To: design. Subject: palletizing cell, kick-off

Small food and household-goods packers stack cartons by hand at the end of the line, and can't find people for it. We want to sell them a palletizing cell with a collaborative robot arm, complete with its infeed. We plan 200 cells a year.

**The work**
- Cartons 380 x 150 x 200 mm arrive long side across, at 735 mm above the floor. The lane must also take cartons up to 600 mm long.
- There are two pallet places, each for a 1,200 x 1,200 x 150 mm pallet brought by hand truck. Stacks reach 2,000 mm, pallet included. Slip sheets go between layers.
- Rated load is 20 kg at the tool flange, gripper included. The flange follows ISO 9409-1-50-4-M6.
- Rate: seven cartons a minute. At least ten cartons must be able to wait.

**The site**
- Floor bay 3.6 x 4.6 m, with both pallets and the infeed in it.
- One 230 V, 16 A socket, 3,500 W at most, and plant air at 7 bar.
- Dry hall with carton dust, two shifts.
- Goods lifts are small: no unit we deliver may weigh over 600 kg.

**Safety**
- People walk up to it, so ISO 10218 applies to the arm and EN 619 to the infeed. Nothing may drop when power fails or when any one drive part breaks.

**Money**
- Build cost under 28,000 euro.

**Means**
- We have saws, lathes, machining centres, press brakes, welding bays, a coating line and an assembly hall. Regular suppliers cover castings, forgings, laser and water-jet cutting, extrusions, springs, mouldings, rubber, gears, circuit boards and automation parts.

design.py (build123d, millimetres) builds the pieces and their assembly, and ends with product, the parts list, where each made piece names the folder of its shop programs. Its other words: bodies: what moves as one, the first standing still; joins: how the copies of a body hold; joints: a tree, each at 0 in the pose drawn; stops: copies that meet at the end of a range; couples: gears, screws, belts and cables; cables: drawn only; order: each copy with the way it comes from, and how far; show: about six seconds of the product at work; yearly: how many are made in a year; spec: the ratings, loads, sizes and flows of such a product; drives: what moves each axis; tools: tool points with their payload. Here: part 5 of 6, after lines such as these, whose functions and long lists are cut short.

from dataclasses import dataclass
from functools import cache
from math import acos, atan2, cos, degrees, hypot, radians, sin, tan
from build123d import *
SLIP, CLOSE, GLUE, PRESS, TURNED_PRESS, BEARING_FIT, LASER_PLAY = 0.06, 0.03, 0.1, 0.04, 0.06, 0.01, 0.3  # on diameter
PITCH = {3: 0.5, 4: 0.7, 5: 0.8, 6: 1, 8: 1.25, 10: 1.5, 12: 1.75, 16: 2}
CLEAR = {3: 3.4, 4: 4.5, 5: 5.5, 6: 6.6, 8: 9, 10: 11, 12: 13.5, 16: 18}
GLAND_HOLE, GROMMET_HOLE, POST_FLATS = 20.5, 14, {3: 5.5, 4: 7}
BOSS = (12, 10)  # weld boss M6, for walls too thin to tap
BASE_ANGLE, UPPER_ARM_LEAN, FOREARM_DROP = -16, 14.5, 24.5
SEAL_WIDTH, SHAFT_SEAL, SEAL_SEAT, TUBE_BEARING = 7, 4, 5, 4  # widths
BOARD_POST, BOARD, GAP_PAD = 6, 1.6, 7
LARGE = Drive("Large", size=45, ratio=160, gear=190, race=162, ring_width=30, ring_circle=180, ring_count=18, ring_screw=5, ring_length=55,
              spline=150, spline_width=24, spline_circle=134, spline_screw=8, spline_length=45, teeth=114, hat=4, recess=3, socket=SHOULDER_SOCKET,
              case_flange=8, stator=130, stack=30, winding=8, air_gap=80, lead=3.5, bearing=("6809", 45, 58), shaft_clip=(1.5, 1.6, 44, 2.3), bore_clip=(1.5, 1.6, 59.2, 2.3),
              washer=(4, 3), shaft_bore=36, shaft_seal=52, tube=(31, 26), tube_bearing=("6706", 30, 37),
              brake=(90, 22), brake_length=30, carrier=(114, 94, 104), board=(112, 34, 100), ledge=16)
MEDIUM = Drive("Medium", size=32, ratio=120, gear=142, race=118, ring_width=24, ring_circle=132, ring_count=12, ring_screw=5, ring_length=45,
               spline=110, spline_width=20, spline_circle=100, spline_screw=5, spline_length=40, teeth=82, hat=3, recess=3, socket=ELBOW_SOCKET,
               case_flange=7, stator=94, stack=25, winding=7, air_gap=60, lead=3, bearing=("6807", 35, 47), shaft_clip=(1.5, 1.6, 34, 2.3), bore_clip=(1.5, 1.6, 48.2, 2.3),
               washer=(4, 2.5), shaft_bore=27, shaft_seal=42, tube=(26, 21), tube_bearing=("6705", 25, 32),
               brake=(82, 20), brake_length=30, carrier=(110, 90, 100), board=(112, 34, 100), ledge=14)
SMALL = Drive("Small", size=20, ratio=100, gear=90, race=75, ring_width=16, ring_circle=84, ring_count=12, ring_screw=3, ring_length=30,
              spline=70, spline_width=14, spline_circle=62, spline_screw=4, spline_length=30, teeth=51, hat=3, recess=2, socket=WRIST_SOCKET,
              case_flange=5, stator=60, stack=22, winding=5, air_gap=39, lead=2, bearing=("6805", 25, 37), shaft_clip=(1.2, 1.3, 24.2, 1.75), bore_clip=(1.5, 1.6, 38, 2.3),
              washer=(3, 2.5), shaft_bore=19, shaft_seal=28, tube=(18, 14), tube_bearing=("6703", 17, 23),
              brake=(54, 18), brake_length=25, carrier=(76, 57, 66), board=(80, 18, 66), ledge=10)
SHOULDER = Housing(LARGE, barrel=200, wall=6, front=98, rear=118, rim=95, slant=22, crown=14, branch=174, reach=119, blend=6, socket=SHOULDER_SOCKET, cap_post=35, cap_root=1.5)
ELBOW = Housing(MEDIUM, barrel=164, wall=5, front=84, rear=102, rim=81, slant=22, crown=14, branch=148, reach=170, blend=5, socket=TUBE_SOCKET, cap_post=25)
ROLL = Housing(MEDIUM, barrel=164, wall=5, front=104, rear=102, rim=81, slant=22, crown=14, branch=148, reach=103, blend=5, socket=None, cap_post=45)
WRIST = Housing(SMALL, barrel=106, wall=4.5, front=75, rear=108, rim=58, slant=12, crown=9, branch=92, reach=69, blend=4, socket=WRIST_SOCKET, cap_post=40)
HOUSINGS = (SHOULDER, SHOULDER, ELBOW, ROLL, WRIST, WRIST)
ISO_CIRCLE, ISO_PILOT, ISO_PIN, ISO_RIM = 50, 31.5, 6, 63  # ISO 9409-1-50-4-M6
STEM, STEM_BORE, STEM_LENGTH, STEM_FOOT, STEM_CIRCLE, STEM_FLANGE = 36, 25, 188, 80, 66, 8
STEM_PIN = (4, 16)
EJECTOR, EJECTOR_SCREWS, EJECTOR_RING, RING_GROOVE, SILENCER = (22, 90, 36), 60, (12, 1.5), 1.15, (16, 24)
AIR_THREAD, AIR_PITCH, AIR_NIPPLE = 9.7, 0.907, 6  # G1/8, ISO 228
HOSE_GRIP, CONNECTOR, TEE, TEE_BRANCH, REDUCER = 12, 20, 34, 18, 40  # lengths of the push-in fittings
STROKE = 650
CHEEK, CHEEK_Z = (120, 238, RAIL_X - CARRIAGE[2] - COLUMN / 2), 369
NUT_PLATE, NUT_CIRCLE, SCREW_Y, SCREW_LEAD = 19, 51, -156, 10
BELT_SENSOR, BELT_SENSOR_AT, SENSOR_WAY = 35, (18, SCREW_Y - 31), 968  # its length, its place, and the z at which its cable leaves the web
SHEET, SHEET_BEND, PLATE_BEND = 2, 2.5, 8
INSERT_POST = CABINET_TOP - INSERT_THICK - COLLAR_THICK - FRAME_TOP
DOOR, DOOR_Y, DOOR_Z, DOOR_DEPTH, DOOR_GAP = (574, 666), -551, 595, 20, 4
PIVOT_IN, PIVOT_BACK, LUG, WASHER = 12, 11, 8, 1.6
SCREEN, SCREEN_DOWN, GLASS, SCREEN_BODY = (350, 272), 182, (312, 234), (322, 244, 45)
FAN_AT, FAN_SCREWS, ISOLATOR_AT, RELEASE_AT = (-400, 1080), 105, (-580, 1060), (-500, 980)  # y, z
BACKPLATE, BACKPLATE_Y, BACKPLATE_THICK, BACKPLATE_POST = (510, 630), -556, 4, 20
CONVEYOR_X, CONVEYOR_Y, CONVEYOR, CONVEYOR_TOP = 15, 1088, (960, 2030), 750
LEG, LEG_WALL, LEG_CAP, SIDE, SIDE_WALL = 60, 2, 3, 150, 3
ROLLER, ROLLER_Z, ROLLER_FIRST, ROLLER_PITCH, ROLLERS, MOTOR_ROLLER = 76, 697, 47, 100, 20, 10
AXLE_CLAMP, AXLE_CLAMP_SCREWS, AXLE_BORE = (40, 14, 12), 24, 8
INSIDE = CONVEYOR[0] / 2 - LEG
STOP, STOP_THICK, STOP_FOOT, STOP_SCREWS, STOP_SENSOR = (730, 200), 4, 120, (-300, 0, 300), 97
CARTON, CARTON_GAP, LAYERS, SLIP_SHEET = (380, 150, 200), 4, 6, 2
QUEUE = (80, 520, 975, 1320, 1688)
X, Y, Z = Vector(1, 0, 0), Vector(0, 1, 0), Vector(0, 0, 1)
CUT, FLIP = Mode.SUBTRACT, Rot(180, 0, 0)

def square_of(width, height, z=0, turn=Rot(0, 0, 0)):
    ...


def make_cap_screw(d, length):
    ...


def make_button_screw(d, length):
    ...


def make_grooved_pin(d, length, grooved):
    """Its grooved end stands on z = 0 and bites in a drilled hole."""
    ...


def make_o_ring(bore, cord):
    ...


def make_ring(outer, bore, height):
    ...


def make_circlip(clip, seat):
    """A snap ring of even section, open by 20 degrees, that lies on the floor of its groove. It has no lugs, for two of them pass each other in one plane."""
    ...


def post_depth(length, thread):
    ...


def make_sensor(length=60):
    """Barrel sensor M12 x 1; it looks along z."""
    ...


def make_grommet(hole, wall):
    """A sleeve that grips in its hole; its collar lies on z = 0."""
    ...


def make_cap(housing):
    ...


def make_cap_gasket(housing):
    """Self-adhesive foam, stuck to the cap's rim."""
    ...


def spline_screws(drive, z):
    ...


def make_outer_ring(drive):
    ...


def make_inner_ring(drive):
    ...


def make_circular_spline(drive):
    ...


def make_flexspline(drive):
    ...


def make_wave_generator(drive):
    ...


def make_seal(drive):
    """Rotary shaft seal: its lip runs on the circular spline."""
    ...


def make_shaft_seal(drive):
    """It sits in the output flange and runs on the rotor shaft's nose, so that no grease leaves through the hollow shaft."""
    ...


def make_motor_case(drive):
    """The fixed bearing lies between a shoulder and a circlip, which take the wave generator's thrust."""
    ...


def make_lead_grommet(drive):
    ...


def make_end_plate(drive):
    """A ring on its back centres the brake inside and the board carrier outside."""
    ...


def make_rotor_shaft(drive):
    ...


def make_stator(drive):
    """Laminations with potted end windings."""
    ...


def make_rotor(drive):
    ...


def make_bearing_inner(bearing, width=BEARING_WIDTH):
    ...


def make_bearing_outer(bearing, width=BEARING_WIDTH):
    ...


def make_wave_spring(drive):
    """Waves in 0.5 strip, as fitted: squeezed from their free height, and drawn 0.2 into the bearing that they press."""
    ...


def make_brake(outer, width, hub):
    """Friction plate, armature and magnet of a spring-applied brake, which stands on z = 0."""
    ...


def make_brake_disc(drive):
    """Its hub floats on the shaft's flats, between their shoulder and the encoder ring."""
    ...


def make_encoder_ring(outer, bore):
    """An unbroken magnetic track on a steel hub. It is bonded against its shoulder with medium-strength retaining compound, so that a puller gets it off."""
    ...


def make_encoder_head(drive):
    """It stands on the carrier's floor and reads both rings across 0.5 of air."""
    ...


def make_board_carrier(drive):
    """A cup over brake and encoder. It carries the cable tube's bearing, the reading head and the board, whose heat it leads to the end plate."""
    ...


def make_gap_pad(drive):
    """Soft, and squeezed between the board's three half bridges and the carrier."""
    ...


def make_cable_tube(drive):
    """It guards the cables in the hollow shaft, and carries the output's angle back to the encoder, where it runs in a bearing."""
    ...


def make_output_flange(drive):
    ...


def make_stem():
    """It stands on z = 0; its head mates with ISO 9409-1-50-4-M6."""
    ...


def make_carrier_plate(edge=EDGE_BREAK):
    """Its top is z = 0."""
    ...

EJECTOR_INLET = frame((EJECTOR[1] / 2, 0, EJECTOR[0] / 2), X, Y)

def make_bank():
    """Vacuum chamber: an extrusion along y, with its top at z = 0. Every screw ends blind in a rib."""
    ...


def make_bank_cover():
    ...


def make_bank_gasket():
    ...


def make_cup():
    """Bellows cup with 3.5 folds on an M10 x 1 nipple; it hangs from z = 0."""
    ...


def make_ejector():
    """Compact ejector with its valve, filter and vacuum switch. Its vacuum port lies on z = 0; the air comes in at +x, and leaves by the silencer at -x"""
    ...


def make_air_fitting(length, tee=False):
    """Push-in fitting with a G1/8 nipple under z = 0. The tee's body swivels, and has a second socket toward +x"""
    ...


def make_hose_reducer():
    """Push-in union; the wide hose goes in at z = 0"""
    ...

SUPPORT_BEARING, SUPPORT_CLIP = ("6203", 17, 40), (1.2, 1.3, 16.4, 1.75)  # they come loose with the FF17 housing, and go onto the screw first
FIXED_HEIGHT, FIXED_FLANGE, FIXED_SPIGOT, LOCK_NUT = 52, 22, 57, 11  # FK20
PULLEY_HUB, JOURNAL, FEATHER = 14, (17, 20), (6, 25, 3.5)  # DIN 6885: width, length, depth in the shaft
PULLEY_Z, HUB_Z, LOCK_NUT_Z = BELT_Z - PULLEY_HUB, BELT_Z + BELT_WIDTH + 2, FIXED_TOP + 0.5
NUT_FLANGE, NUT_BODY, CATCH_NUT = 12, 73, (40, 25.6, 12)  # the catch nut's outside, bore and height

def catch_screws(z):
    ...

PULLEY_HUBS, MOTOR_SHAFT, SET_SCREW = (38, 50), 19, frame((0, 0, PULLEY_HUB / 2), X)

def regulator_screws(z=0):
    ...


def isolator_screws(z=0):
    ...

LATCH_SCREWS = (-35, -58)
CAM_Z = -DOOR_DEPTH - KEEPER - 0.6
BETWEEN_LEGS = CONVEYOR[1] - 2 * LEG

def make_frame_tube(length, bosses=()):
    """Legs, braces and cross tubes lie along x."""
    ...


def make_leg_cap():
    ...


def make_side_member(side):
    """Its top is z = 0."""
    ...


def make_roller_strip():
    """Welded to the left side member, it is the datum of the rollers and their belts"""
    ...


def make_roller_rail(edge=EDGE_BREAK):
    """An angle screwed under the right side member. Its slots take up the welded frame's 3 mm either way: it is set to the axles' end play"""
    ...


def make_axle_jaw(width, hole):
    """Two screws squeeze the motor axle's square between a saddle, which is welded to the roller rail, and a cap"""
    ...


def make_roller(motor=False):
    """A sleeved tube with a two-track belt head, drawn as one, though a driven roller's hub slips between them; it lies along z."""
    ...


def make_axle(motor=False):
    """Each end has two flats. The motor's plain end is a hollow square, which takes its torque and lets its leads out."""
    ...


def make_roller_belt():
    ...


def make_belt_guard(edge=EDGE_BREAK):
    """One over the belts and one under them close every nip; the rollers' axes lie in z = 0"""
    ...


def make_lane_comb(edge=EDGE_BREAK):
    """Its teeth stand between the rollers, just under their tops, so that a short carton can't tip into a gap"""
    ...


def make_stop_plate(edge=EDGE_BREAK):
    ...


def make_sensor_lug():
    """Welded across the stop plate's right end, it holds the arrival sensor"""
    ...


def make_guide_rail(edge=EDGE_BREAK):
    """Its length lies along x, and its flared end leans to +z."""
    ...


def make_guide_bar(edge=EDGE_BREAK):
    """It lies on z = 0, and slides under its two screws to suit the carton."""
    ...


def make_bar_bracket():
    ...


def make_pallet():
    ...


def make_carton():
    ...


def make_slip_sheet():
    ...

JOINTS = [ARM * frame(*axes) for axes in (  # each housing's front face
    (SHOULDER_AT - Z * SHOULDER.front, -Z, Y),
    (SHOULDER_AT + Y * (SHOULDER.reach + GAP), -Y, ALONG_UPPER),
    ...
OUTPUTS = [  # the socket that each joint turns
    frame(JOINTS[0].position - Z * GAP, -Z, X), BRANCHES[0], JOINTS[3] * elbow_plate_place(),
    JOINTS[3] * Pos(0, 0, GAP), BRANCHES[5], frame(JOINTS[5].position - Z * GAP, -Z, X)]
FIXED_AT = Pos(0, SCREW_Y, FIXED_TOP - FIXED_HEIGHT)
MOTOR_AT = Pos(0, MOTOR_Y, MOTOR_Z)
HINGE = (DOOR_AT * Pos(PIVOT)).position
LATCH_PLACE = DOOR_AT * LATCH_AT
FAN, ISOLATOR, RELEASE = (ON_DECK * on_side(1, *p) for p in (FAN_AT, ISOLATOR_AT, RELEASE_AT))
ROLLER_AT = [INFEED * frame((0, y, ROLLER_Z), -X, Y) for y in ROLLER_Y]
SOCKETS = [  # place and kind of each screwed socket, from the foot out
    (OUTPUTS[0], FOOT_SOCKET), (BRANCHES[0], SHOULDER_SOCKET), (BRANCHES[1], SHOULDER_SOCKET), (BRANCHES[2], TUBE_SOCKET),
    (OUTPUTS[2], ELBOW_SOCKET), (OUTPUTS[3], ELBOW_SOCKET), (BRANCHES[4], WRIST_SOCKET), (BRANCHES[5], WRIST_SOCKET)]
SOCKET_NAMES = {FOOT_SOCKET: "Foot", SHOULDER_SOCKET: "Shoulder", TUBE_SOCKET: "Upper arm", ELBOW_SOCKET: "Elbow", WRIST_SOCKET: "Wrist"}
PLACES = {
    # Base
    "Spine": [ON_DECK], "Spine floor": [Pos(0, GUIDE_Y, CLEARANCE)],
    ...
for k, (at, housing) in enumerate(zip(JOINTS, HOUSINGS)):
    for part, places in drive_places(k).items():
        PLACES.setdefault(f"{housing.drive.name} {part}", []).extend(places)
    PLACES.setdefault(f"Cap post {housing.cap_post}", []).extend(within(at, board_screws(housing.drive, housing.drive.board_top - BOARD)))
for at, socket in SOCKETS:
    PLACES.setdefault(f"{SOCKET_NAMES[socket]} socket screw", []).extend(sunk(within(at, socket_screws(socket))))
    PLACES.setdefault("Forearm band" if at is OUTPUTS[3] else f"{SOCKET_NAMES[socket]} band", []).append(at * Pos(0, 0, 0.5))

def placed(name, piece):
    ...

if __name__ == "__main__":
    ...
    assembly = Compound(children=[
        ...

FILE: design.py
        *placed("Large stator", make_stator(LARGE)),  # Large stator
        *placed("Large rotor", make_rotor(LARGE)),  # Large rotor
        *placed("Large bearing inner", make_bearing_inner(LARGE.bearing)),  # Large bearing inner
        *placed("Large bearing outer", make_bearing_outer(LARGE.bearing)),  # Large bearing outer
        *placed("Large wave spring", make_wave_spring(LARGE)),  # Large wave spring
        *placed("Large shaft circlip", make_circlip(LARGE.shaft_clip, LARGE.bearing[1])),  # Large shaft circlip
        *placed("Large bore circlip", make_circlip(LARGE.bore_clip, LARGE.bearing[2])),  # Large bore circlip
        *placed("Large brake", make_brake(*LARGE.brake, LARGE.brake_hub)),  # Large brake
        *placed("Large brake disc", make_brake_disc(LARGE)),  # Large brake disc
        *placed("Large motor encoder ring", make_encoder_ring(LARGE.encoder, LARGE.bearing[1] - 2)),  # Large motor encoder ring
        *placed("Large output encoder ring", make_encoder_ring(LARGE.encoder, LARGE.tube_bearing[1] + BEARING_FIT + CLOSE)),  # Large output encoder ring
        *placed("Large encoder head", make_encoder_head(LARGE)),  # Large encoder head
        *placed("Large cable tube", make_cable_tube(LARGE)),  # Large cable tube
        *placed("Large tube bearing inner", make_bearing_inner(LARGE.tube_bearing, TUBE_BEARING)),  # Large tube bearing inner
        *placed("Large tube bearing outer", make_bearing_outer(LARGE.tube_bearing, TUBE_BEARING)),  # Large tube bearing outer
        *placed("Large board carrier", make_board_carrier(LARGE)),  # Large board carrier
        *placed("Large thermal pad", make_gap_pad(LARGE)),  # Large thermal pad
        *placed("Large output flange", make_output_flange(LARGE)),  # Large output flange
        *placed("Large cap", make_cap(SHOULDER)),  # Large cap
        *placed("Large cap gasket", make_cap_gasket(SHOULDER)),  # Large cap gasket
        *placed("Large ring screw", make_cap_screw(LARGE.ring_screw, LARGE.ring_length)),  # Large ring screw
        *placed("Large spline screw", make_cap_screw(LARGE.spline_screw, LARGE.spline_length)),  # Large spline screw
        *placed("Large brake screw", make_cap_screw(3, LARGE.brake_length)),  # Large brake screw
        *placed("Medium outer ring", make_outer_ring(MEDIUM)),  # Medium outer ring
        *placed("Medium inner ring", make_inner_ring(MEDIUM)),  # Medium inner ring
        *placed("Medium circular spline", make_circular_spline(MEDIUM)),  # Medium circular spline
        *placed("Medium flexspline", make_flexspline(MEDIUM)),  # Medium flexspline
        *placed("Medium wave generator", make_wave_generator(MEDIUM)),  # Medium wave generator
        *placed("Medium seal", make_seal(MEDIUM)),  # Medium seal
        *placed("Medium shaft seal", make_shaft_seal(MEDIUM)),  # Medium shaft seal
        *placed("Medium motor case", make_motor_case(MEDIUM)),  # Medium motor case
        *placed("Medium lead grommet", make_lead_grommet(MEDIUM)),  # Medium lead grommet
        *placed("Medium end plate", make_end_plate(MEDIUM)),  # Medium end plate
        *placed("Medium rotor shaft", make_rotor_shaft(MEDIUM)),  # Medium rotor shaft
        *placed("Medium stator", make_stator(MEDIUM)),  # Medium stator
        *placed("Medium rotor", make_rotor(MEDIUM)),  # Medium rotor
        *placed("Medium bearing inner", make_bearing_inner(MEDIUM.bearing)),  # Medium bearing inner
        *placed("Medium bearing outer", make_bearing_outer(MEDIUM.bearing)),  # Medium bearing outer
        *placed("Medium wave spring", make_wave_spring(MEDIUM)),  # Medium wave spring
        *placed("Medium shaft circlip", make_circlip(MEDIUM.shaft_clip, MEDIUM.bearing[1])),  # Medium shaft circlip
        *placed("Medium bore circlip", make_circlip(MEDIUM.bore_clip, MEDIUM.bearing[2])),  # Medium bore circlip
        *placed("Medium brake", make_brake(*MEDIUM.brake, MEDIUM.brake_hub)),  # Medium brake
        *placed("Medium brake disc", make_brake_disc(MEDIUM)),  # Medium brake disc
        *placed("Medium motor encoder ring", make_encoder_ring(MEDIUM.encoder, MEDIUM.bearing[1] - 2)),  # Medium motor encoder ring
        *placed("Medium output encoder ring", make_encoder_ring(MEDIUM.encoder, MEDIUM.tube_bearing[1] + BEARING_FIT + CLOSE)),  # Medium output encoder ring
        *placed("Medium encoder head", make_encoder_head(MEDIUM)),  # Medium encoder head
        *placed("Medium cable tube", make_cable_tube(MEDIUM)),  # Medium cable tube
        *placed("Medium tube bearing inner", make_bearing_inner(MEDIUM.tube_bearing, TUBE_BEARING)),  # Medium tube bearing inner
        *placed("Medium tube bearing outer", make_bearing_outer(MEDIUM.tube_bearing, TUBE_BEARING)),  # Medium tube bearing outer
        *placed("Medium board carrier", make_board_carrier(MEDIUM)),  # Medium board carrier
        *placed("Medium thermal pad", make_gap_pad(MEDIUM)),  # Medium thermal pad
        *placed("Medium output flange", make_output_flange(MEDIUM)),  # Medium output flange
        *placed("Medium cap", make_cap(ELBOW)),  # Medium cap
        *placed("Medium cap gasket", make_cap_gasket(ELBOW)),  # Medium cap gasket
        *placed("Medium ring screw", make_cap_screw(MEDIUM.ring_screw, MEDIUM.ring_length)),  # Medium ring screw
        *placed("Medium spline screw", make_cap_screw(MEDIUM.spline_screw, MEDIUM.spline_length)),  # Medium spline screw
        *placed("Medium brake screw", make_cap_screw(3, MEDIUM.brake_length)),  # Medium brake screw
        *placed("Small outer ring", make_outer_ring(SMALL)),  # Small outer ring
        *placed("Small inner ring", make_inner_ring(SMALL)),  # Small inner ring
        *placed("Small circular spline", make_circular_spline(SMALL)),  # Small circular spline
        *placed("Small flexspline", make_flexspline(SMALL)),  # Small flexspline
        *placed("Small wave generator", make_wave_generator(SMALL)),  # Small wave generator
        *placed("Small seal", make_seal(SMALL)),  # Small seal
        *placed("Small shaft seal", make_shaft_seal(SMALL)),  # Small shaft seal
        *placed("Small motor case", make_motor_case(SMALL)),  # Small motor case
        *placed("Small lead grommet", make_lead_grommet(SMALL)),  # Small lead grommet
        *placed("Small end plate", make_end_plate(SMALL)),  # Small end plate
        *placed("Small rotor shaft", make_rotor_shaft(SMALL)),  # Small rotor shaft
        *placed("Small stator", make_stator(SMALL)),  # Small stator
        *placed("Small rotor", make_rotor(SMALL)),  # Small rotor
        *placed("Small bearing inner", make_bearing_inner(SMALL.bearing)),  # Small bearing inner
        *placed("Small bearing outer", make_bearing_outer(SMALL.bearing)),  # Small bearing outer
        *placed("Small wave spring", make_wave_spring(SMALL)),  # Small wave spring
        *placed("Small shaft circlip", make_circlip(SMALL.shaft_clip, SMALL.bearing[1])),  # Small shaft circlip
        *placed("Small bore circlip", make_circlip(SMALL.bore_clip, SMALL.bearing[2])),  # Small bore circlip
        *placed("Small brake", make_brake(*SMALL.brake, SMALL.brake_hub)),  # Small brake
        *placed("Small brake disc", make_brake_disc(SMALL)),  # Small brake disc
        *placed("Small motor encoder ring", make_encoder_ring(SMALL.encoder, SMALL.bearing[1] - 2)),  # Small motor encoder ring
        *placed("Small output encoder ring", make_encoder_ring(SMALL.encoder, SMALL.tube_bearing[1] + BEARING_FIT + CLOSE)),  # Small output encoder ring
        *placed("Small encoder head", make_encoder_head(SMALL)),  # Small encoder head
        *placed("Small cable tube", make_cable_tube(SMALL)),  # Small cable tube
        *placed("Small tube bearing inner", make_bearing_inner(SMALL.tube_bearing, TUBE_BEARING)),  # Small tube bearing inner
        *placed("Small tube bearing outer", make_bearing_outer(SMALL.tube_bearing, TUBE_BEARING)),  # Small tube bearing outer
        *placed("Small board carrier", make_board_carrier(SMALL)),  # Small board carrier
        *placed("Small thermal pad", make_gap_pad(SMALL)),  # Small thermal pad
        *placed("Small output flange", make_output_flange(SMALL)),  # Small output flange
        *placed("Small cap", make_cap(WRIST)),  # Small cap
        *placed("Small cap gasket", make_cap_gasket(WRIST)),  # Small cap gasket
        *placed("Small ring screw", make_cap_screw(SMALL.ring_screw, SMALL.ring_length)),  # Small ring screw
        *placed("Small spline screw", make_cap_screw(SMALL.spline_screw, SMALL.spline_length)),  # Small spline screw
        *placed("Small brake screw", make_cap_screw(3, SMALL.brake_length)),  # Small brake screw
        *placed("Stem", make_stem()),  # Stem
        *placed("Carrier plate", make_carrier_plate()),  # Carrier plate
        *placed("Bank", make_bank()),  # Bank
        *placed("Bank gasket", make_bank_gasket()),  # Bank gasket
        *placed("Bank cover", make_bank_cover()),  # Bank cover
        *placed("Stem screw", make_cap_screw(6, 20)),  # Stem screw
        *placed("Tool pin", make_grooved_pin(ISO_PIN, 14, STEM_FLANGE)),  # Tool pin
        *placed("Stem pin", make_grooved_pin(*STEM_PIN, STEM_PIN[1] / 2)),  # Stem pin
        *placed("Carrier screw", make_cap_screw(5, 16)),  # Carrier screw
        *placed("Bank screw", make_button_screw(4, 16)),  # Bank screw
        *placed("Ejector ring", make_o_ring(*EJECTOR_RING)),  # Ejector ring
        *placed("Cover screw", make_cap_screw(4, 20)),  # Cover screw
        *placed("Ejector screw", make_cap_screw(4, 30)),  # Ejector screw
        *placed("Suction cup", make_cup()),  # Suction cup
        *placed("Ejector", make_ejector()),  # Ejector
        *placed("Air tee", make_air_fitting(TEE, tee=True)),  # Air tee
        *placed("Air connector", make_air_fitting(CONNECTOR)),  # Air connector
        *placed("Hose reducer", make_hose_reducer()),  # Hose reducer
        *placed("Conveyor leg", make_frame_tube(CONVEYOR_TOP - LEG_CAP)),  # Conveyor leg
        *placed("Left side member", make_side_member(-1)),  # Left side member
        *placed("Right side member", make_side_member(1)),  # Right side member
        *placed("Long brace", make_frame_tube(BETWEEN_LEGS)),  # Long brace
        *placed("Cross tube", make_frame_tube(2 * INSIDE)),  # Cross tube
        *placed("Stop tube", make_frame_tube(2 * INSIDE, STOP_SCREWS)),  # Stop tube
        *placed("Roller strip", make_roller_strip()),  # Roller strip
        *placed("Roller rail", make_roller_rail()),  # Roller rail
        *placed("Axle saddle", make_axle_jaw(AXLE_CLAMP[1], 6)),  # Axle saddle
        *placed("Axle cap", make_axle_jaw(AXLE_CLAMP[1] - 1, CLEAR[6])),  # Axle cap
        *placed("Lane comb", make_lane_comb()),  # Lane comb
        *placed("Belt guard", make_belt_guard()),  # Belt guard
        *placed("Stop plate", make_stop_plate()),  # Stop plate
        *placed("Sensor lug", make_sensor_lug()),  # Sensor lug
        *placed("Guide rail", make_guide_rail()),  # Guide rail
        *placed("Guide bar", make_guide_bar()),  # Guide bar
        *placed("Bar bracket", make_bar_bracket()),  # Bar bracket
        *placed("Leg cap", make_leg_cap()),  # Leg cap
        *placed("Roller", make_roller()),  # Roller
        *placed("Roller axle", make_axle()),  # Roller axle
        *placed("Motor roller", make_roller(True)),  # Motor roller
        *placed("Motor roller axle", make_axle(True)),  # Motor roller axle
        *placed("Roller belt", make_roller_belt()),  # Roller belt
        *placed("Member boss", make_ring(BOSS[0], 6, BOSS[1])),  # Member boss
        *placed("Roller rail boss", make_ring(BOSS[0], 6, BOSS[1])),  # Roller rail boss
        *placed("Roller rail screw", make_button_screw(6, 12)),  # Roller rail screw
        *placed("Axle cap screw", make_cap_screw(6, 35)),  # Axle cap screw
        *placed("Member grommet", make_grommet(GROMMET_HOLE, SIDE_WALL)),  # Member grommet
        *placed("Stop boss", make_ring(BOSS[0], 6, BOSS[1])),  # Stop boss
        *placed("Stop screw", make_button_screw(6, 12)),  # Stop screw
        *placed("Guard screw", make_button_screw(4, 8)),  # Guard screw
        *placed("Bar screw", make_cap_screw(6, 12)),  # Bar screw
        *placed("Bracket screw", make_button_screw(6, 12)),  # Bracket screw
        *placed("Carton sensor", make_sensor()),  # Carton sensor
        *placed("Arrival sensor", make_sensor()),  # Arrival sensor
        *placed("Pallet", make_pallet()),  # Pallet
        *placed("Carton", make_carton()),  # Carton
        *placed("Slip sheet", make_slip_sheet()),  # Slip sheet
    ])

# ---------------------------------------------------------------- Pieces

S235, DC01, AL5052, AL6061, AL6063, AL7075 = "mild steel S235", "steel DC01", "aluminium 5052-H32", "aluminium 6061-T6", "aluminium 6063-T6", "aluminium 7075-T6"
WHITE, BLACK, YELLOW, BLUE, PALE, SLATE, MOSS = "#f4f4f2 paint", "#2a2b2d paint", "#f6f27a paint", "#1a6fe8 paint", "#e6e7e5 paint", "#45474c paint", "#2f8a4a paint"
SATIN, STAINLESS, GREEN, GREY = "aluminium", "stainless steel", "#2f8a4a plastic", "grey plastic"
STEEL, DARK, RUBBER = "steel", "blackened steel", "black rubber"


def made(folder, material, finish):
    return {"folder": folder, "material": material, "finish": finish}


def bought(name, finish=None, **more):
    return {"bought": name, **({"finish": finish} if finish else {}), **more}


def point(place, x=0, y=0, z=0):
    return (place * Pos(x, y, z)).position


def axis_of(place):
    return place.z_axis.direction


def male(d, z0, z1, pitch=None):
    return {"male": True, "d": d, "pitch": pitch or PITCH[d], "from": [0, 0, z0], "to": [0, 0, z1]}


def tapped(d, depth, places, pitch=None):
    return [{"male": False, "d": d, "pitch": pitch or PITCH[d], "from": p.position, "to": point(p, z=-depth)} for p in places]


def post(length, d=3):
    return bought(f"hexagon spacer M{d} x {length}, male and female", "brass", grams=round(length * d / 15, 1), threads=[male(d, -2 * d, 0), *tapped(d, post_depth(length, d), [Pos(0, 0, length)])])


def boss(finish):
    return bought(f"weld boss M6 x {BOSS[1]}", finish, grams=7, material=S235, threads=tapped(6, BOSS[1], [Pos(0, 0, BOSS[1])]))


def lock_washer(d):
    return bought(f"serrated lock washer DIN 6798 M{d}", "zinc steel", grams=round(d * d / 70, 1))


def grommet(hole):
    return bought(f"sleeve grommet for a {hole:g} mm hole", RUBBER, material="rubber EPDM", grams=0.2)


def snap_ring(series, seat, clip):
    thickness, _, _, width = clip
    return bought(f"lugless circlip, snap ring {series} {seat}, section {width} x {thickness}", DARK, material="spring steel", grams=round(thickness * width * seat / 43, 1), flexible=True)

def drive_pieces(drive, motor, brake, grams):
    """grams: outer ring, inner ring, circular spline, flexspline, wave generator, stator, rotor, brake, bearing."""
    gear = f"strain wave gear size {drive.size}, {drive.ratio}:1, high-torque hat type, with crossed roller bearing"  # ordered with the bolt circles drawn
    motor, brake = f"frameless motor {drive.stator} x {drive.stack}, 48 V {motor}", f"spring-applied brake 24 V {brake} N m"
    bearing, tube_bearing = "ball bearing %s-2RS %g x %g x 7" % drive.bearing, "ball bearing %s-2RS %g x %g x 4" % drive.tube_bearing
    encoder, own = f"19 bit absolute magnetic encoder {drive.encoder}", lambda part, *look: made(f"{drive.name.lower()}_{part}", *look)
    parts = {
        "outer ring": bought(gear, STEEL, grams=grams[0]),
        "inner ring": bought(gear, STEEL, grams=grams[1], threads=tapped(drive.spline_screw, 3 * drive.spline_screw, spline_screws(drive, drive.ring_top + 1))),
        "circular spline": bought(gear, DARK, grams=grams[2]), "flexspline": bought(gear, STEEL, grams=grams[3]), "wave generator": bought(gear, STEEL, grams=grams[4]),
        "seal": bought(f"rotary shaft seal {drive.spline} x {drive.gear} x {SEAL_WIDTH} NBR, steel cased", STEEL, material="rubber NBR", grams=round(drive.gear / 4)),
        "shaft seal": bought(f"rotary shaft seal {drive.generator_bore} x {drive.shaft_seal} x {SHAFT_SEAL} NBR, steel cased", STEEL, material="rubber NBR", grams=round(drive.shaft_seal / 12)),
        "shaft circlip": snap_ring("SW", drive.bearing[1], drive.shaft_clip), "bore circlip": snap_ring("SB", drive.bearing[2], drive.bore_clip),
        "tube bearing inner": bought(tube_bearing, STEEL, grams=round(drive.tube_bearing[1] / 12, 1)), "tube bearing outer": bought(tube_bearing, STEEL, grams=round(drive.tube_bearing[1] / 7, 1)),
        "thermal pad": bought(f"soft thermal pad {GAP_PAD} mm, 5 W/mK, self-adhesive on one side", GREY, material="silicone", grams=round(drive.board[0] ** 2 / 1400)),
        "lead grommet": grommet(3 * drive.lead),
        "stator": bought(motor, "copper", grams=grams[5]), "rotor": bought(motor, DARK, grams=grams[6]),
        "bearing inner": bought(bearing, STEEL, grams=round(0.35 * grams[8])), "bearing outer": bought(bearing, STEEL, grams=round(0.65 * grams[8])),
        "wave spring": bought(f"wave washer for a {drive.bearing[2]} mm bearing, {drive.washer[0]} waves, free height {drive.washer[1]} mm", DARK, grams=round(drive.bearing[2] / 32, 1), flexible=True),
        "brake": bought(brake, DARK, grams=round(0.88 * grams[7])), "brake disc": bought(brake, STEEL, grams=round(0.12 * grams[7])),
        "motor encoder ring": bought(f"magnet ring of the {encoder}, bore {drive.bearing[1] - 2}", DARK, grams=drive.size),
        "output encoder ring": bought(f"magnet ring of the {encoder}, bore {drive.tube_bearing[1]}", DARK, grams=drive.size),
        "encoder head": bought(f"dual reading head of the {encoder}, 5 V, with a turn counter that needs no power", "green plastic", grams=4),
        "ring screw": bought(f"ISO4762 M{drive.ring_screw}x{drive.ring_length}"), "spline screw": bought(f"ISO4762 M{drive.spline_screw}x{drive.spline_length}"),
        "brake screw": bought(f"ISO4762 M3x{drive.brake_length}"),
        "motor case": own("motor_case", AL6061, "aluminium"), "end plate": own("end_plate", AL6061, "aluminium"), "cable tube": own("cable_tube", AL6061, "aluminium"),
        "board carrier": own("board_carrier", AL6061, "aluminium"),
        "rotor shaft": own("rotor_shaft", "alloy steel 42CrMo4", STEEL), "output flange": own("output_flange", AL7075, "aluminium"),
        "cap": own("cap", "ABS", "#1a6fe8 plastic"), "cap gasket": own("cap_gasket", "foam", "#e8e8e6 plastic")}
    return {f"{drive.name} {part}": piece for part, piece in parts.items()}


PIECES = {
    # Base
    "Spine": made("spine", S235, BLACK),
    "Spine floor": made("spine_floor", S235, BLACK),
    "Bulkhead": made("bulkhead", S235, BLACK),
    "Spine end": made("spine_end", S235, BLACK),
    "Front beam": made("front_beam", S235, BLACK),
    "Rear beam": made("rear_beam", S235, BLACK),
    "Beam cap": made("beam_cap", S235, BLACK),
    "Foot block": made("foot_block", S235, BLACK),
    "Column pad": made("column_pad", S235, BLACK),
    "Angle pad": made("angle_pad", S235, BLACK),
    "Angle foot": made("angle_foot", S235, BLACK),
    "Guide shoe": made("guide_shoe", S235, BLACK),
    "Pallet guide": made("pallet_guide", S235, YELLOW),
    "Levelling foot": bought("levelling foot M16 x 60 with hexagon socket and nylon patch", "zinc steel", grams=180, threads=[male(16, 4, 60)]),
    "Beam plug": bought("flat blanking plug for an 18 mm hole", "#2a2b2d plastic", grams=1, material="LDPE"),
    "Angle screw": bought("ISO7380 M10x20", DARK),
    "Shoe screw": bought("ISO7380 M6x16", DARK),
    "Guide boss": boss(YELLOW),
    "Sensor nut": bought("ISO4035 M12x1", DARK),
    "Pallet sensor": bought("diffuse photoelectric sensor M12 24 V", "black plastic", grams=25, threads=[male(12, -52, 0, 1)]),
    # Lift
    "Upright": made("upright", S235, BLACK),
    "Upright foot": made("upright_foot", S235, BLACK),
    "Upright head": made("upright_head", S235, BLACK),
    "Lift web": made("lift_web", S235, BLACK),
    "Brake shelf": made("brake_shelf", S235, BLACK),
    "Brake carrier": made("brake_carrier", AL6061, "aluminium"),
    "Pulse wheel": made("pulse_wheel", S235, "zinc steel"),
    "Chain hanger": made("chain_hanger", S235, BLACK),
    "Column": made("column", S235, BLACK),
    "Cheek": made("cheek", S235, BLACK),
    "Nut plate": made("nut_plate", S235, BLACK),
    "Seat": made("seat", S235, BLACK),
    "Sleeve plate": made("sleeve_plate", S235, BLACK),
    "Sleeve half": made("sleeve_half", AL5052, SLATE),
    "Top frame": made("top_frame", "structural steel S355", BLACK),
    "Motor hanger": made("motor_hanger", S235, BLACK),
    "Hood": made("hood", DC01, SLATE),
    "Upright bolt": bought("ISO4762 M12x30"),
    "Rail screw": bought("ISO4762 M6x20"),
    "Carriage screw": bought("ISO4762 M6x25"),
    "Web screw": bought("ISO4762 M8x16"),
    "Clamp screw": bought("ISO4762 M5x30"),
    "Hood screw": bought("ISO7380 M4x12", DARK),
    "Sleeve screw": bought("ISO7380 M4x10", DARK),
    "Chain hanger screw": bought("ISO4762 M8x16"),
    "Chain screw": bought("ISO4762 M5x25"),
    "Screw brake screw": bought("ISO4762 M3x30"),
    "Nut screw": bought("ISO4762 M6x25"),
    "Support screw": bought("ISO4762 M5x20"),
    "Thrust screw": bought("ISO4762 M6x70"),
    "Frame screw": bought("ISO4762 M10x30"),
    "Hanger screw": bought("ISO4762 M6x16"),
    "Motor screw": bought("ISO4762 M6x16"),
    "Pulley set screw": bought("ISO4026 M5x6"),
    "Thrust spacer": bought("steel spacer 13 x 6.4 x 20", "zinc steel", grams=16),
    "Pulley key": bought("parallel key DIN 6885 A 6 x 6 x 25", STEEL, grams=7),
    "Brake key": bought("parallel key DIN 6885 A 6 x 6 x 25", STEEL, grams=7),
    "Lock nut": bought("bearing lock nut M20 x 1 with locking screw", DARK, grams=40, threads=tapped(JOURNAL[1], LOCK_NUT, [Pos(0, 0, LOCK_NUT)], 1)),
    "Rail": bought("profile rail HGR25 x 890", STEEL, grams=2860),
    "Carriage": bought("flanged ball carriage HGW25CC", STEEL, grams=590),
    "Limit switch": bought("inductive limit switch M12 24 V", STEEL, grams=25, threads=[male(12, -52, 0, 1)]),
    "Belt sensor": bought("short inductive sensor M12 24 V, range 4 mm, 2 kHz", STEEL, grams=18, threads=[male(12, 8 - BELT_SENSOR, 0, 1)]),
    "Web grommet": grommet(GROMMET_HOLE),
    "Chain bracket": bought("end bracket with strain relief, of an energy chain 18 x 18 R75 with dividers", "black plastic", grams=25),
    "Screw brake": bought("spring-applied brake 24 V 5 N m, square hub 20 with keyway", DARK, grams=400),
    "Screw brake disc": bought("spring-applied brake 24 V 5 N m, square hub 20 with keyway", STEEL, grams=60),
    "Screw brake hub": bought("spring-applied brake 24 V 5 N m, square hub 20 with keyway", STEEL, grams=125),
    "Cable clamp": bought("cable clamp block for four cables", "black plastic", grams=25),
    "Ball screw": bought("ball screw SFU2510 with flanged nut and bronze catch nut", STEEL, grams=3200, threads=[male(JOURNAL[1], LOCK_NUT_Z - 2, LOCK_NUT_Z + LOCK_NUT + 1, 1)]),
    "Ball nut": bought("ball screw SFU2510 with flanged nut and bronze catch nut", STEEL, grams=550, threads=tapped(3, 9, catch_screws(NUT_BODY))),
    "Catch nut": bought("ball screw SFU2510 with flanged nut and bronze catch nut", "brass", grams=75),
    "Catch screw": bought("ISO4762 M3x20"),
    "Support bearing": bought("flanged housing of the floating support unit FF17", DARK, grams=270),
    "Support bearing inner": bought("ball bearing 6203-2RS 17 x 40 x 12", STEEL, grams=30),
    "Support bearing outer": bought("ball bearing 6203-2RS 17 x 40 x 12", STEEL, grams=35),
    "Support circlip": snap_ring("SW", JOURNAL[0], SUPPORT_CLIP),
    "Thrust bearing": bought("fixed angular contact bearing unit FK20", DARK, grams=950),
    "Thrust bearing inner": bought("fixed angular contact bearing unit FK20", STEEL, grams=250),
    "Lower buffer": bought("polyurethane buffer 40 x 45 M8, 95 Shore A", RUBBER, material="rubber PU", grams=80, threads=[male(8, -10, 0)]),
    "Upper buffer": bought("polyurethane buffer 40 x 60 M8, 95 Shore A", RUBBER, material="rubber PU", grams=100, threads=[male(8, -10, 0)]),
    "Lift motor": bought("AC servo motor 80 mm 230 V 1 kW 3.2 N m 3000 rpm with 4 N m brake and absolute encoder", "black paint", grams=3600),
    "Lift motor shaft": bought("AC servo motor 80 mm 230 V 1 kW 3.2 N m 3000 rpm with 4 N m brake and absolute encoder", STEEL, grams=310),
    "Motor pulley": bought("toothed pulley HTD 5M 24 teeth", "aluminium", grams=65, threads=tapped(5, 6.5, [SET_SCREW * Pos(0, 0, PULLEY_HUBS[0] / 2)])),
    "Screw pulley": bought("toothed pulley HTD 5M 48 teeth", "aluminium", grams=290, threads=tapped(5, 12, [SET_SCREW * Pos(0, 0, PULLEY_HUBS[1] / 2)])),
    "Lift belt": bought("toothed belt HTD 5M 480 x 15", RUBBER, grams=28, material="rubber"),
    # Cabinet
    "Cover left": made("cover_left", DC01, WHITE),
    "Cover right": made("cover_right", DC01, WHITE),
    "Cover rear": made("cover_rear", DC01, WHITE),
    "Hatch": made("hatch", DC01, WHITE),
    "Cover top": made("cover_top", DC01, WHITE),
    "Top insert": made("top_insert", DC01, WHITE),
    "Collar": made("collar", AL5052, BLACK),
    "Console left": made("console_left", DC01, WHITE),
    "Console right": made("console_right", DC01, WHITE),
    "Console front": made("console_front", DC01, WHITE),
    "Console top": made("console_top", DC01, WHITE),
    "Door": made("door", DC01, WHITE),
    "Door keeper": made("door_keeper", DC01, WHITE),
    "Door lug": made("door_lug", S235, WHITE),
    "Button strip": made("button_strip", AL5052, BLUE),
    "Lamp plate": made("lamp_plate", AL5052, BLUE),
    "Backplate": made("backplate", S235, "zinc steel"),
    "Insert screw": bought("ISO10642 M4x16", WHITE),
    "Cabinet screw": bought("ISO7380 M5x10"),
    "Hatch screw": bought("ISO7380 M6x12"),
    "Hatch boss": boss(WHITE),
    "Seam screw": bought("ISO7380 M6x12"),
    "Seam boss": boss(WHITE),
    "Earth boss": boss(WHITE),
    "Boss screw": bought("ISO7380 M6x8"),
    "Deck earth screw": bought("ISO7380 M5x10"),
    "Earth washer": lock_washer(4),
    "Deck earth washer": lock_washer(5),
    "Boss washer": lock_washer(6),
    "Knob screw": bought("ISO4762 M4x10"),
    "Insert post": post(INSERT_POST, 4),
    "Latch screw": bought("ISO7380 M4x6"),
    "Cam screw": bought("ISO7380 M6x10"),
    "Screen screw": bought("ISO7380 M4x6"),
    "Wall screw": bought("ISO7380 M4x10"),
    "Backplate screw": bought("ISO7380 M6x12"),
    "Earth screw": bought("ISO7380 M4x6"),
    "Unit screw": bought("ISO7380 M4x6"),
    "Door pin": bought("half-length grooved pin 6 x 20", STEEL, grams=4),
    "Door washer": bought("NYLON M6"),
    "Latch case": bought("swing handle cabinet latch with detent and key lock", "black plastic", grams=60, threads=tapped(4, 6, [Pos(0, y) * FLIP for y in LATCH_SCREWS])),
    "Latch handle": bought("swing handle cabinet latch with detent and key lock", "black plastic", grams=60, threads=tapped(6, 11, [Pos(0, 0, CAM_Z - 2.8) * FLIP])),
    "Latch cam": bought("latch cam 48 mm", "zinc steel", grams=22),
    "Touch screen": bought("15 inch panel touch screen 24 V 20 W", "#333538 plastic", grams=3000, threads=tapped(4, 7, square_of(SCREEN[0] - 13, SCREEN[1] - 60, 0, FLIP))),
    "Screen glass": bought("15 inch panel touch screen 24 V 20 W", "#356b66 plastic", grams=360),
    "Stop collar": bought("emergency stop legend collar", "#f2d02c plastic", grams=8),
    "Emergency stop button": bought("emergency stop button 22 mm, two NC contacts, 24 V", "#e0231c plastic", grams=60, threads=[male(22, -16, 0, 1)]),
    "Start button": bought("push button 22 mm 24 V", "#1f5a4a plastic", grams=35, threads=[male(22, -16, 0, 1)]),
    "Reset button": bought("push button 22 mm 24 V", "#30394a plastic", grams=35, threads=[male(22, -16, 0, 1)]),
    "Halt button": bought("push button 22 mm 24 V", "#4a2640 plastic", grams=35, threads=[male(22, -16, 0, 1)]),
    "Station button": bought("push button 22 mm 24 V", "#1f6a5a plastic", grams=35, threads=[male(22, -16, 0, 1)]),
    "Release button": bought("push button 22 mm, two NO contacts and one NC, 48 V 3 A, momentary, with key lock", "black plastic", grams=45, threads=[male(22, -16, 0, 1)]),
    "Station lamp": bought("LED dome indicator 22 mm 24 V 0.5 W", "white plastic", grams=30, threads=[male(22, -16, 0, 1)]),
    "Button nut": bought("ring nut M22 x 1", "black plastic", grams=3, threads=tapped(22, 6, [Pos(0, 0, 6)], 1)),
    "Fan": bought("fan 120 mm 24 V 5 W with M4 clip nuts", "black plastic", grams=180, threads=tapped(4, 12, square_of(FAN_SCREWS, FAN_SCREWS))),
    "Inlet filter": bought("filter frame 120 mm with mat", "black plastic", grams=50, threads=tapped(4, 12, square_of(FAN_SCREWS, FAN_SCREWS))),
    "Isolator": bought("main switch, two poles, 230 V 25 A, with a detent at each quarter turn", GREY, grams=150, threads=tapped(4, 12, isolator_screws())),
    "Isolator spindle": bought("main switch, two poles, 230 V 25 A, with a detent at each quarter turn", GREY, grams=10, threads=tapped(4, 9, [Pos(0, 0, SHEET + 10)])),
    "Isolator knob": bought("main switch knob", "#e0231c plastic", grams=20),
    "Air regulator": bought("air filter regulator G1/4 10 bar", GREY, grams=420, threads=tapped(4, 10, [p * FLIP for p in regulator_screws()])),
    "Gland": bought("cable gland M20 x 1.5", "black plastic", grams=12, threads=[male(20, -10, 0, 1.5)]),
    "Gland nut": bought("gland lock nut M20 x 1.5", "black plastic", grams=3, threads=tapped(20, 6, [Pos(0, 0, 6)], 1.5)),
    "Mains plug": bought("mains plug IEC 60309, 230 V 16 A", "#1a6fe8 plastic", grams=140),
    "Backplate post": bought("weld boss M6 x 20", WHITE, grams=20, material=S235, threads=tapped(6, BACKPLATE_POST, [FLIP])),
    "DIN rail": bought("mounting rail TH35 x 7.5", "zinc steel", grams=160),
    "Arm supply": bought("power supply 230 V to 48 V 3000 W with fuse and two built-in fans", "aluminium", grams=4000),
    "Braking resistor": bought("braking resistor 1 ohm 200 W, 3 kW for 2 s, with thermal cut-out", "aluminium", grams=450),
    "Lift drive": bought("servo drive 230 V 1 kW with safe torque off and two safe brake outputs", GREY, grams=1500),
    "Controller": bought("robot motion controller 24 V 40 W with CAN FD and safe I/O", "black paint", grams=1800),
    "Brake chopper": bought("brake chopper 48 V 60 A", GREY, grams=300),
    "Breaker": bought("circuit breaker, two poles, 230 V C16, rail clip", "white plastic", grams=230),
    "Terminal block": bought("terminal blocks with earth terminals, rail clip", GREY, grams=180),
    "Control supply": bought("power supply 230 V to 24 V 240 W with fuse, rail clip", "aluminium", grams=1000),
    "Safety relay": bought("safety relay 24 V, two channels, six force-guided contacts 48 V 3 A, with monitored reset and feedback loop, rail clip", "#f2d02c plastic", grams=340),
    "Arm breaker": bought("DC circuit breaker, one pole, 48 V C63, rail clip", "white plastic", grams=120),
    "Enable breaker": bought("DC circuit breaker, one pole, 48 V C3, rail clip", "white plastic", grams=120),
    "Contactor": bought("DC contactor, two poles and a mirror contact, 48 V 65 A, coil 24 V, rail clip", GREY, grams=480),
    # Arm
    "Foot plate": made("foot_plate", AL6061, WHITE),
    "Foot": made("foot", AL6061, WHITE),
    "Foot screw": bought("ISO4762 M6x25"),
    "Foot bolt": bought("ISO4762 M12x25", DARK),
    "Foot pin": bought("grooved pin 8 x 45", STEEL, grams=18),
    "Shoulder housing": made("shoulder_housing", "aluminium A356", WHITE),  # the foundry treats the four housings to T6 before they are milled; no step names it
    "Elbow housing": made("elbow_housing", "aluminium A356", WHITE),
    "Forearm housing": made("forearm_housing", "aluminium A356", WHITE),
    "Wrist housing": made("wrist_housing", "aluminium A356", WHITE),
    "Upper arm root": made("upper_arm_root", AL6061, BLACK),
    "Upper arm tube": made("upper_arm_tube", AL6063, BLACK),
    "Upper arm plug": made("upper_arm_plug", AL7075, "aluminium"),
    "Upper arm screw": bought("ISO4762 M6x25"),
    "Upper arm pin": bought("half-length grooved pin 5 x 16", STEEL, grams=2.4),
    "Elbow plate": made("elbow_plate", AL6061, WHITE),
    "Elbow plate screw": bought("ISO4762 M6x20"),
    "Elbow pin": bought("half-length grooved pin 8 x 16", STEEL, grams=6),
    "Forearm root": made("forearm_root", AL6061, BLACK),
    "Forearm tube": made("forearm_tube", AL6063, BLACK),
    "Forearm plug": made("forearm_plug", AL7075, "aluminium"),
    "Forearm screw": bought("ISO4762 M5x20"),
    "Forearm pin": bought("half-length grooved pin 3 x 12", STEEL, grams=0.7),
    "Foot band": made("foot_band", "silicone", "#f0f0ee plastic"),
    "Foot socket screw": bought("ISO10642 M6x20"),
    "Shoulder band": made("shoulder_band", "silicone", "#f0f0ee plastic"),
    "Shoulder socket screw": bought("ISO10642 M6x16"),
    "Upper arm band": made("upper_arm_band", "silicone", "#f0f0ee plastic"),
    "Upper arm socket screw": bought("ISO10642 M6x16"),
    "Elbow band": made("elbow_band", "silicone", "#f0f0ee plastic"),
    "Elbow socket screw": bought("ISO10642 M6x16"),
    "Wrist band": made("wrist_band", "silicone", "#f0f0ee plastic"),
    "Wrist socket screw": bought("ISO10642 M4x12"),
    "Forearm band": made("elbow_band", "silicone", RUBBER),
    "Tool flange": made("tool_flange", AL7075, SATIN),
    "Arm drive board": made("arm_drive_board", "FR4", "green plastic"),
    "Wrist drive board": made("wrist_drive_board", "FR4", "green plastic"),
    "End plate screw": bought("ISO4762 M3x16"),
    "Board carrier screw": bought("ISO4762 M3x16"),
    "Head screw": bought("ISO10642 M3x12"),
    "Cap screw": bought("ISO4762 M3x8", BLUE),
    "Board post": post(BOARD_POST),
    "Cap post 35": post(SHOULDER.cap_post),
    "Cap post 25": post(ELBOW.cap_post),
    "Cap post 45": post(ROLL.cap_post),
    "Cap post 40": post(WRIST.cap_post),
    # Gripper
    "Stem": made("stem", AL6061, SATIN),
    "Carrier plate": made("carrier_plate", AL6061, SATIN),
    "Bank": made("bank", AL6063, SATIN),
    "Bank gasket": made("bank_gasket", "rubber EPDM", RUBBER),
    "Bank cover": made("bank_cover", "acetal (POM)", "#1560c8 plastic"),
    "Stem screw": bought("ISO4762 M6x20"),
    "Tool pin": bought("half-length grooved pin 6 x 14", STEEL, grams=3),
    "Stem pin": bought("half-length grooved pin 4 x 16", STEEL, grams=1.6),
    "Carrier screw": bought("ISO4762 M5x16"),
    "Bank screw": bought("ISO7380 M4x16", DARK),
    "Ejector ring": bought("ORING 12x1.5"),
    "Cover screw": bought("ISO4762 M4x20", DARK),
    "Ejector screw": bought("ISO4762 M4x30"),
    "Suction cup": bought("bellows suction cup 33 mm, silicone, M10 x 1 nipple with self-closing flow valve", "#0c3fe0 plastic", grams=10, threads=[male(10, 0, 6, 1)]),
    "Ejector": bought("compact vacuum ejector with 24 V valve, open without current, and vacuum switch, 6 bar, 100 l/min, inlet G1/8", GREY, grams=130,
                      threads=tapped(AIR_THREAD, AIR_NIPPLE + 2, [EJECTOR_INLET], AIR_PITCH)),
    "Air tee": bought("push-in swivel run tee G1/8, for two 6 mm hoses", "black plastic", grams=12, threads=[male(AIR_THREAD, -AIR_NIPPLE, 0, AIR_PITCH)]),
    "Air connector": bought("push-in straight fitting G1/8, for a 6 mm hose", "brass", grams=12, threads=[male(AIR_THREAD, -AIR_NIPPLE, 0, AIR_PITCH)]),
    "Hose reducer": bought("push-in reducing union, 8 to 6 mm hose", "black plastic", grams=7),
    # Conveyor
    "Conveyor leg": made("conveyor_leg", S235, PALE),
    "Left side member": made("left_side_member", S235, PALE),
    "Right side member": made("right_side_member", S235, PALE),
    "Long brace": made("long_brace", S235, PALE),
    "Cross tube": made("cross_tube", S235, PALE),
    "Stop tube": made("stop_tube", S235, PALE),
    "Roller strip": made("roller_strip", S235, PALE),
    "Roller rail": made("roller_rail", S235, PALE),
    "Axle saddle": made("axle_saddle", S235, PALE),
    "Axle cap": made("axle_cap", S235, "zinc steel"),
    "Lane comb": made("lane_comb", S235, PALE),
    "Belt guard": made("belt_guard", DC01, MOSS),
    "Stop plate": made("stop_plate", "stainless steel 304", STAINLESS),
    "Sensor lug": made("sensor_lug", "stainless steel 304", STAINLESS),
    "Guide rail": made("guide_rail", "stainless steel 304", STAINLESS),
    "Guide bar": made("guide_bar", "stainless steel 304", STAINLESS),
    "Bar bracket": made("bar_bracket", "stainless steel 304", STAINLESS),
    "Leg cap": bought("ribbed tube plug 60 x 60", "#e6e7e5 plastic", grams=20, material="LDPE"),
    "Roller": bought("conveyor roller 76 x 820, green sleeve, two-track belt head with slipping hub", GREEN, grams=2300),
    "Roller axle": bought("conveyor roller 76 x 820, green sleeve, two-track belt head with slipping hub", STEEL, grams=1150),
    "Motor roller": bought("motor roller 76 x 800, 24 V 80 W, with gearbox, driver and Hall encoder, cable end 12 square", GREEN, grams=2300),
    "Motor roller axle": bought("motor roller 76 x 800, 24 V 80 W, with gearbox, driver and Hall encoder, cable end 12 square", STEEL, grams=2600),
    "Roller belt": bought("elastic ribbed belt 2PJ 348", RUBBER, grams=5, material="rubber"),  # stretched 2.6 % on its two heads
    "Member boss": boss(PALE),
    "Roller rail boss": boss(PALE),
    "Roller rail screw": bought("ISO7380 M6x12"),
    "Axle cap screw": bought("ISO4762 M6x35"),
    "Member grommet": grommet(GROMMET_HOLE),
    "Stop boss": boss(PALE),
    "Stop screw": bought("ISO7380 M6x12"),
    "Guard screw": bought("ISO7380 M4x8"),
    "Bar screw": bought("ISO4762 M6x12", DARK),
    "Bracket screw": bought("ISO7380 M6x12"),
    "Carton sensor": bought("diffuse photoelectric sensor M12 24 V", "black plastic", grams=25, threads=[male(12, -52, 0, 1)]),
    "Arrival sensor": bought("laser photoelectric sensor M12 24 V, class 1, with background suppression to 400 mm", "black plastic", grams=25, threads=[male(12, -52, 0, 1)]),
    # The work
    "Pallet": bought("plastic pallet 1200 x 1200", "#35528f plastic", grams=18000, prop=True),
    "Carton": bought("carton 380 x 150 x 200", "#b08560 paint", grams=5000, prop=True),
    "Slip sheet": bought("slip sheet 1200 x 1200", "#2a9490 plastic", grams=600, prop=True),
    # Joints
    **drive_pieces(LARGE, "2100 W 6.5 N m", 10, (1850, 2050, 1250, 480, 870, 1950, 610, 650, 40)),
    **drive_pieces(MEDIUM, "1000 W 3.2 N m", 5, (850, 850, 560, 200, 380, 850, 270, 460, 30)),
    **drive_pieces(SMALL, "360 W 1 N m", 1.2, (220, 250, 175, 95, 80, 280, 75, 200, 22)),
}

# ---------------------------------------------------------------- Bodies, joints and joins


def every(*names):
    return [f"{name}-{k + 1}" for name in names for k in range(len(PLACES[name]))]


def share(name, index, shares):
    """One of several equal shares of a piece's copies."""
    count = len(PLACES[name]) // shares
    return every(name)[index * count:(index + 1) * count]


def of_joint(k, *parts):
    return [copy for part in parts for copy in share(f"{HOUSINGS[k].drive.name} {part}", k % 2, 2)]


def cap_posts(k):
    return share(f"Cap post {HOUSINGS[k].cap_post}", k % 2 * (HOUSINGS.count(HOUSINGS[k]) - 1), HOUSINGS.count(HOUSINGS[k]))


def socket_parts(n):
    """The screws and the band of the nth socket."""
    socket = SOCKETS[n][1]
    alike = [k for k, (_, kind) in enumerate(SOCKETS) if kind is socket]
    band = "Forearm band-1" if SOCKETS[n][0] is OUTPUTS[3] else f"{SOCKET_NAMES[socket]} band-{alike.index(n) + 1}"
    return share(f"{SOCKET_NAMES[socket]} socket screw", alike.index(n), len(alike)) + [band]


HOUSING_COPIES = every("Shoulder housing", "Elbow housing", "Forearm housing", "Wrist housing")
FLANGE_COPIES = every("Large output flange", "Medium output flange", "Small output flange", "Tool flange")
BOARD_COPIES = every("Arm drive board", "Wrist drive board")
ROLLER_COPIES = every("Roller")[:MOTOR_ROLLER] + every("Motor roller") + every("Roller")[MOTOR_ROLLER:]
AXLE_COPIES = every("Roller axle")[:MOTOR_ROLLER] + every("Motor roller axle") + every("Roller axle")[MOTOR_ROLLER:]


def case_side(k):
    return ([HOUSING_COPIES[k], BOARD_COPIES[k]] + cap_posts(k)
            + [copy for name in ("End plate screw", "Board carrier screw", "Head screw", "Board post", "Cap screw") for copy in share(name, k, 6)]
            + of_joint(k, "outer ring", "flexspline", "seal", "motor case", "lead grommet", "end plate", "stator", "bearing outer", "bore circlip", "wave spring", "brake",
                       "board carrier", "tube bearing outer", "encoder head", "thermal pad", "cap", "cap gasket", "ring screw", "brake screw"))


def rotor_side(k):
    return of_joint(k, "rotor shaft", "rotor", "wave generator", "bearing inner", "shaft circlip", "brake disc", "motor encoder ring")


def output_side(k):
    return [FLANGE_COPIES[k]] + of_joint(k, "inner ring", "circular spline", "shaft seal", "cable tube", "tube bearing inner", "output encoder ring", "spline screw")


WAITING = every("Carton")[20 * LAYERS:]
AXES = ["base", "shoulder", "elbow", "forearm roll", "wrist pitch", "tool roll"]
LINKS = ["column", "turret", "upper arm", "elbow block", "forearm", "wrist", "tool"]
CASE_BODY, OUTPUT_BODY = LINKS[1:3] + LINKS[2:6], LINKS[0:2] + LINKS[3:7]
GRIPPER = ("Stem", "Stem screw", "Tool pin", "Stem pin", "Carrier plate", "Carrier screw", "Bank", "Bank screw", "Bank gasket", "Bank cover", "Cover screw", "Suction cup",
           "Ejector", "Ejector ring", "Ejector screw", "Air tee", "Air connector")
BODIES = {
    "frame": every("Spine"),
    "column": every("Column", "Cheek", "Nut plate", "Seat", "Hood", "Hood screw", "Carriage", "Carriage screw", "Ball nut", "Catch nut", "Catch screw", "Nut screw", "Foot plate", "Foot", "Foot screw", "Foot bolt")
              + every("Foot pin", "Sleeve plate", "Sleeve half", "Sleeve screw", "Cable clamp", "Clamp screw") + ["Chain bracket-2"] + share("Chain screw", 1, 2) + socket_parts(0) + output_side(0),
    "turret": case_side(0) + socket_parts(1) + output_side(1),
    "upper arm": case_side(1) + socket_parts(2) + every("Upper arm root", "Upper arm tube", "Upper arm plug", "Upper arm screw", "Upper arm pin") + socket_parts(3) + case_side(2),
    "elbow block": output_side(2) + socket_parts(4) + every("Elbow plate", "Elbow plate screw", "Elbow pin") + case_side(3),
    "forearm": output_side(3) + socket_parts(5) + every("Forearm root", "Forearm tube", "Forearm plug", "Forearm screw", "Forearm pin", "Hose reducer") + socket_parts(6) + case_side(4),
    "wrist": output_side(4) + socket_parts(7) + case_side(5),
    "tool": output_side(5) + every(*GRIPPER) + ["Slip sheet-3"],  # only the cups' vacuum holds the sheet
    **{f"{axis} rotor": rotor_side(k) for k, axis in enumerate(AXES)},
    "lift screw": every("Ball screw", "Screw pulley", "Support bearing inner", "Support circlip", "Thrust bearing inner", "Lock nut", "Screw brake disc", "Screw brake hub", "Brake key", "Pulse wheel")
                  + ["Pulley key-2", "Pulley set screw-2"],
    "lift motor": every("Lift motor shaft", "Motor pulley") + ["Pulley key-1", "Pulley set screw-1"],
    "door": every("Door", "Latch case", "Latch screw") + ["Earth boss-3", "Boss washer-3", "Boss screw-3"], "latch": every("Latch handle", "Latch cam", "Cam screw"),
    "main switch": every("Isolator spindle", "Isolator knob", "Knob screw"),
    **{f"roller {k + 1}": [copy] for k, copy in enumerate(ROLLER_COPIES)}, **{f"carton {k + 1}": [copy] for k, copy in enumerate(WAITING)},
}

ACROSS = axis_of(JOINTS[4])
TURNS = [Z, ACROSS, ACROSS, axis_of(JOINTS[3]), ACROSS, Z]
POSE = [BASE_ANGLE, UPPER_ARM_LEAN, 90 + FOREARM_DROP - UPPER_ARM_LEAN, 0, 90 - FOREARM_DROP, -BASE_ANGLE]  # from the stretched, upright arm
TRAVEL = [(-90, 270), (-180, 180), (-160, 160), (-180, 180), (-180, 180), (-360, 360)]  # the base's travel ends over the console, where nothing is picked
RATINGS = [(819, 1147, 120)] * 2 + [(281, 459, 150)] * 2 + [(64, 107, 210)] * 2  # lasting torque of motor or gear, whichever is less; the gear's peak; speed
ROOM = [QUEUE[0] - CARTON[1] / 2 - STOP_THICK, *[b - a - CARTON[1] for a, b in zip(QUEUE, QUEUE[1:])], CONVEYOR[1] - QUEUE[-1] + CARTON[1]]  # before each waiting carton
DOOR_SWING = 2 * degrees(atan2(PIVOT_IN + DOOR_GAP, PIVOT_BACK))


def hinge(name, on, moves, at, axis, **more):
    return {"name": name, "type": "hinge", "on": on, "moves": moves, "at": at, "axis": axis, **more}


MOTIONS = [
    {"name": "lift", "type": "slide", "on": "frame", "moves": "column", "at": [0, 0, CHEEK_Z], "axis": Z, "range": [0, STROKE]},
    *[hinge(axis, LINKS[k], LINKS[k + 1], JOINTS[k].position, TURNS[k], range=[end - POSE[k] for end in TRAVEL[k]]) for k, axis in enumerate(AXES)],
    *[hinge(f"{axis} rotor", CASE_BODY[k], f"{axis} rotor", point(JOINTS[k], z=HOUSINGS[k].drive.stack_top), TURNS[k]) for k, axis in enumerate(AXES)],
    hinge("lift screw", "frame", "lift screw", point(FIXED_AT, z=FIXED_HEIGHT / 2), Z), hinge("lift motor", "frame", "lift motor", MOTOR_AT.position, Z),
    hinge("door", "frame", "door", HINGE, -Z, range=[0, round(DOOR_SWING, 1)], after={"latch": 90}, holds_by="hand"),
    hinge("latch", "door", "latch", LATCH_PLACE.position, X, holds_by=["Latch handle-1", "Latch case-1"]),
    hinge("main switch", "frame", "main switch", ISOLATOR.position, X, holds_by=["Isolator spindle-1", "Isolator-1"]),
    *[hinge(f"roller {k + 1}", "frame", f"roller {k + 1}", at.position, X) for k, at in enumerate(ROLLER_AT)],
    *[{"name": f"carton {k + 1}", "type": "slide", "on": "frame", "moves": f"carton {k + 1}", "at": PLACES["Carton"][20 * LAYERS + k].position, "axis": Y,
       "range": [-ROOM[k], ROOM[k + 1]], "lifts_off": True, **({"comes_out": True} if y == QUEUE[-1] else {})} for k, y in enumerate(QUEUE)],
]
COUPLES = [  # with the flexspline held and the circular spline as output, a strain wave gear gives one more than its nominal ratio
    *[{"follows": f"{axis} rotor", "drive": axis, "ratio": (HOUSINGS[k].drive.ratio + 1) * (-1 if k < 2 else 1), "between": of_joint(k, "wave generator", "flexspline" if k < 2 else "circular spline"), "unit": True}
      for k, axis in enumerate(AXES)],
    {"follows": "lift screw", "drive": "lift", "ratio": -360 / SCREW_LEAD, "between": ["Ball screw-1", "Ball nut-1"], "unit": True},
    {"follows": "lift motor", "drive": "lift screw", "between": ["Motor pulley-1", "Screw pulley-1"], "belt": "Lift belt-1"},
    *[{"follows": f"roller {k + 1}", "drive": f"roller {near + 1}", "between": [ROLLER_COPIES[k], ROLLER_COPIES[near]], "belt": f"Roller belt-{min(k, near) + 1}"}
      for k, near in [(k, k - 1) for k in range(MOTOR_ROLLER + 1, ROLLERS)] + [(k, k + 1) for k in reversed(range(MOTOR_ROLLER))]],
]


def joined(how, one, others):
    return [[other, one, how] for other in others]


def paired(how, these, those):
    return [[a, b, how] for a, b in zip(these, those)]


def twice(copies):
    return [copy for copy in copies for _ in range(2)]
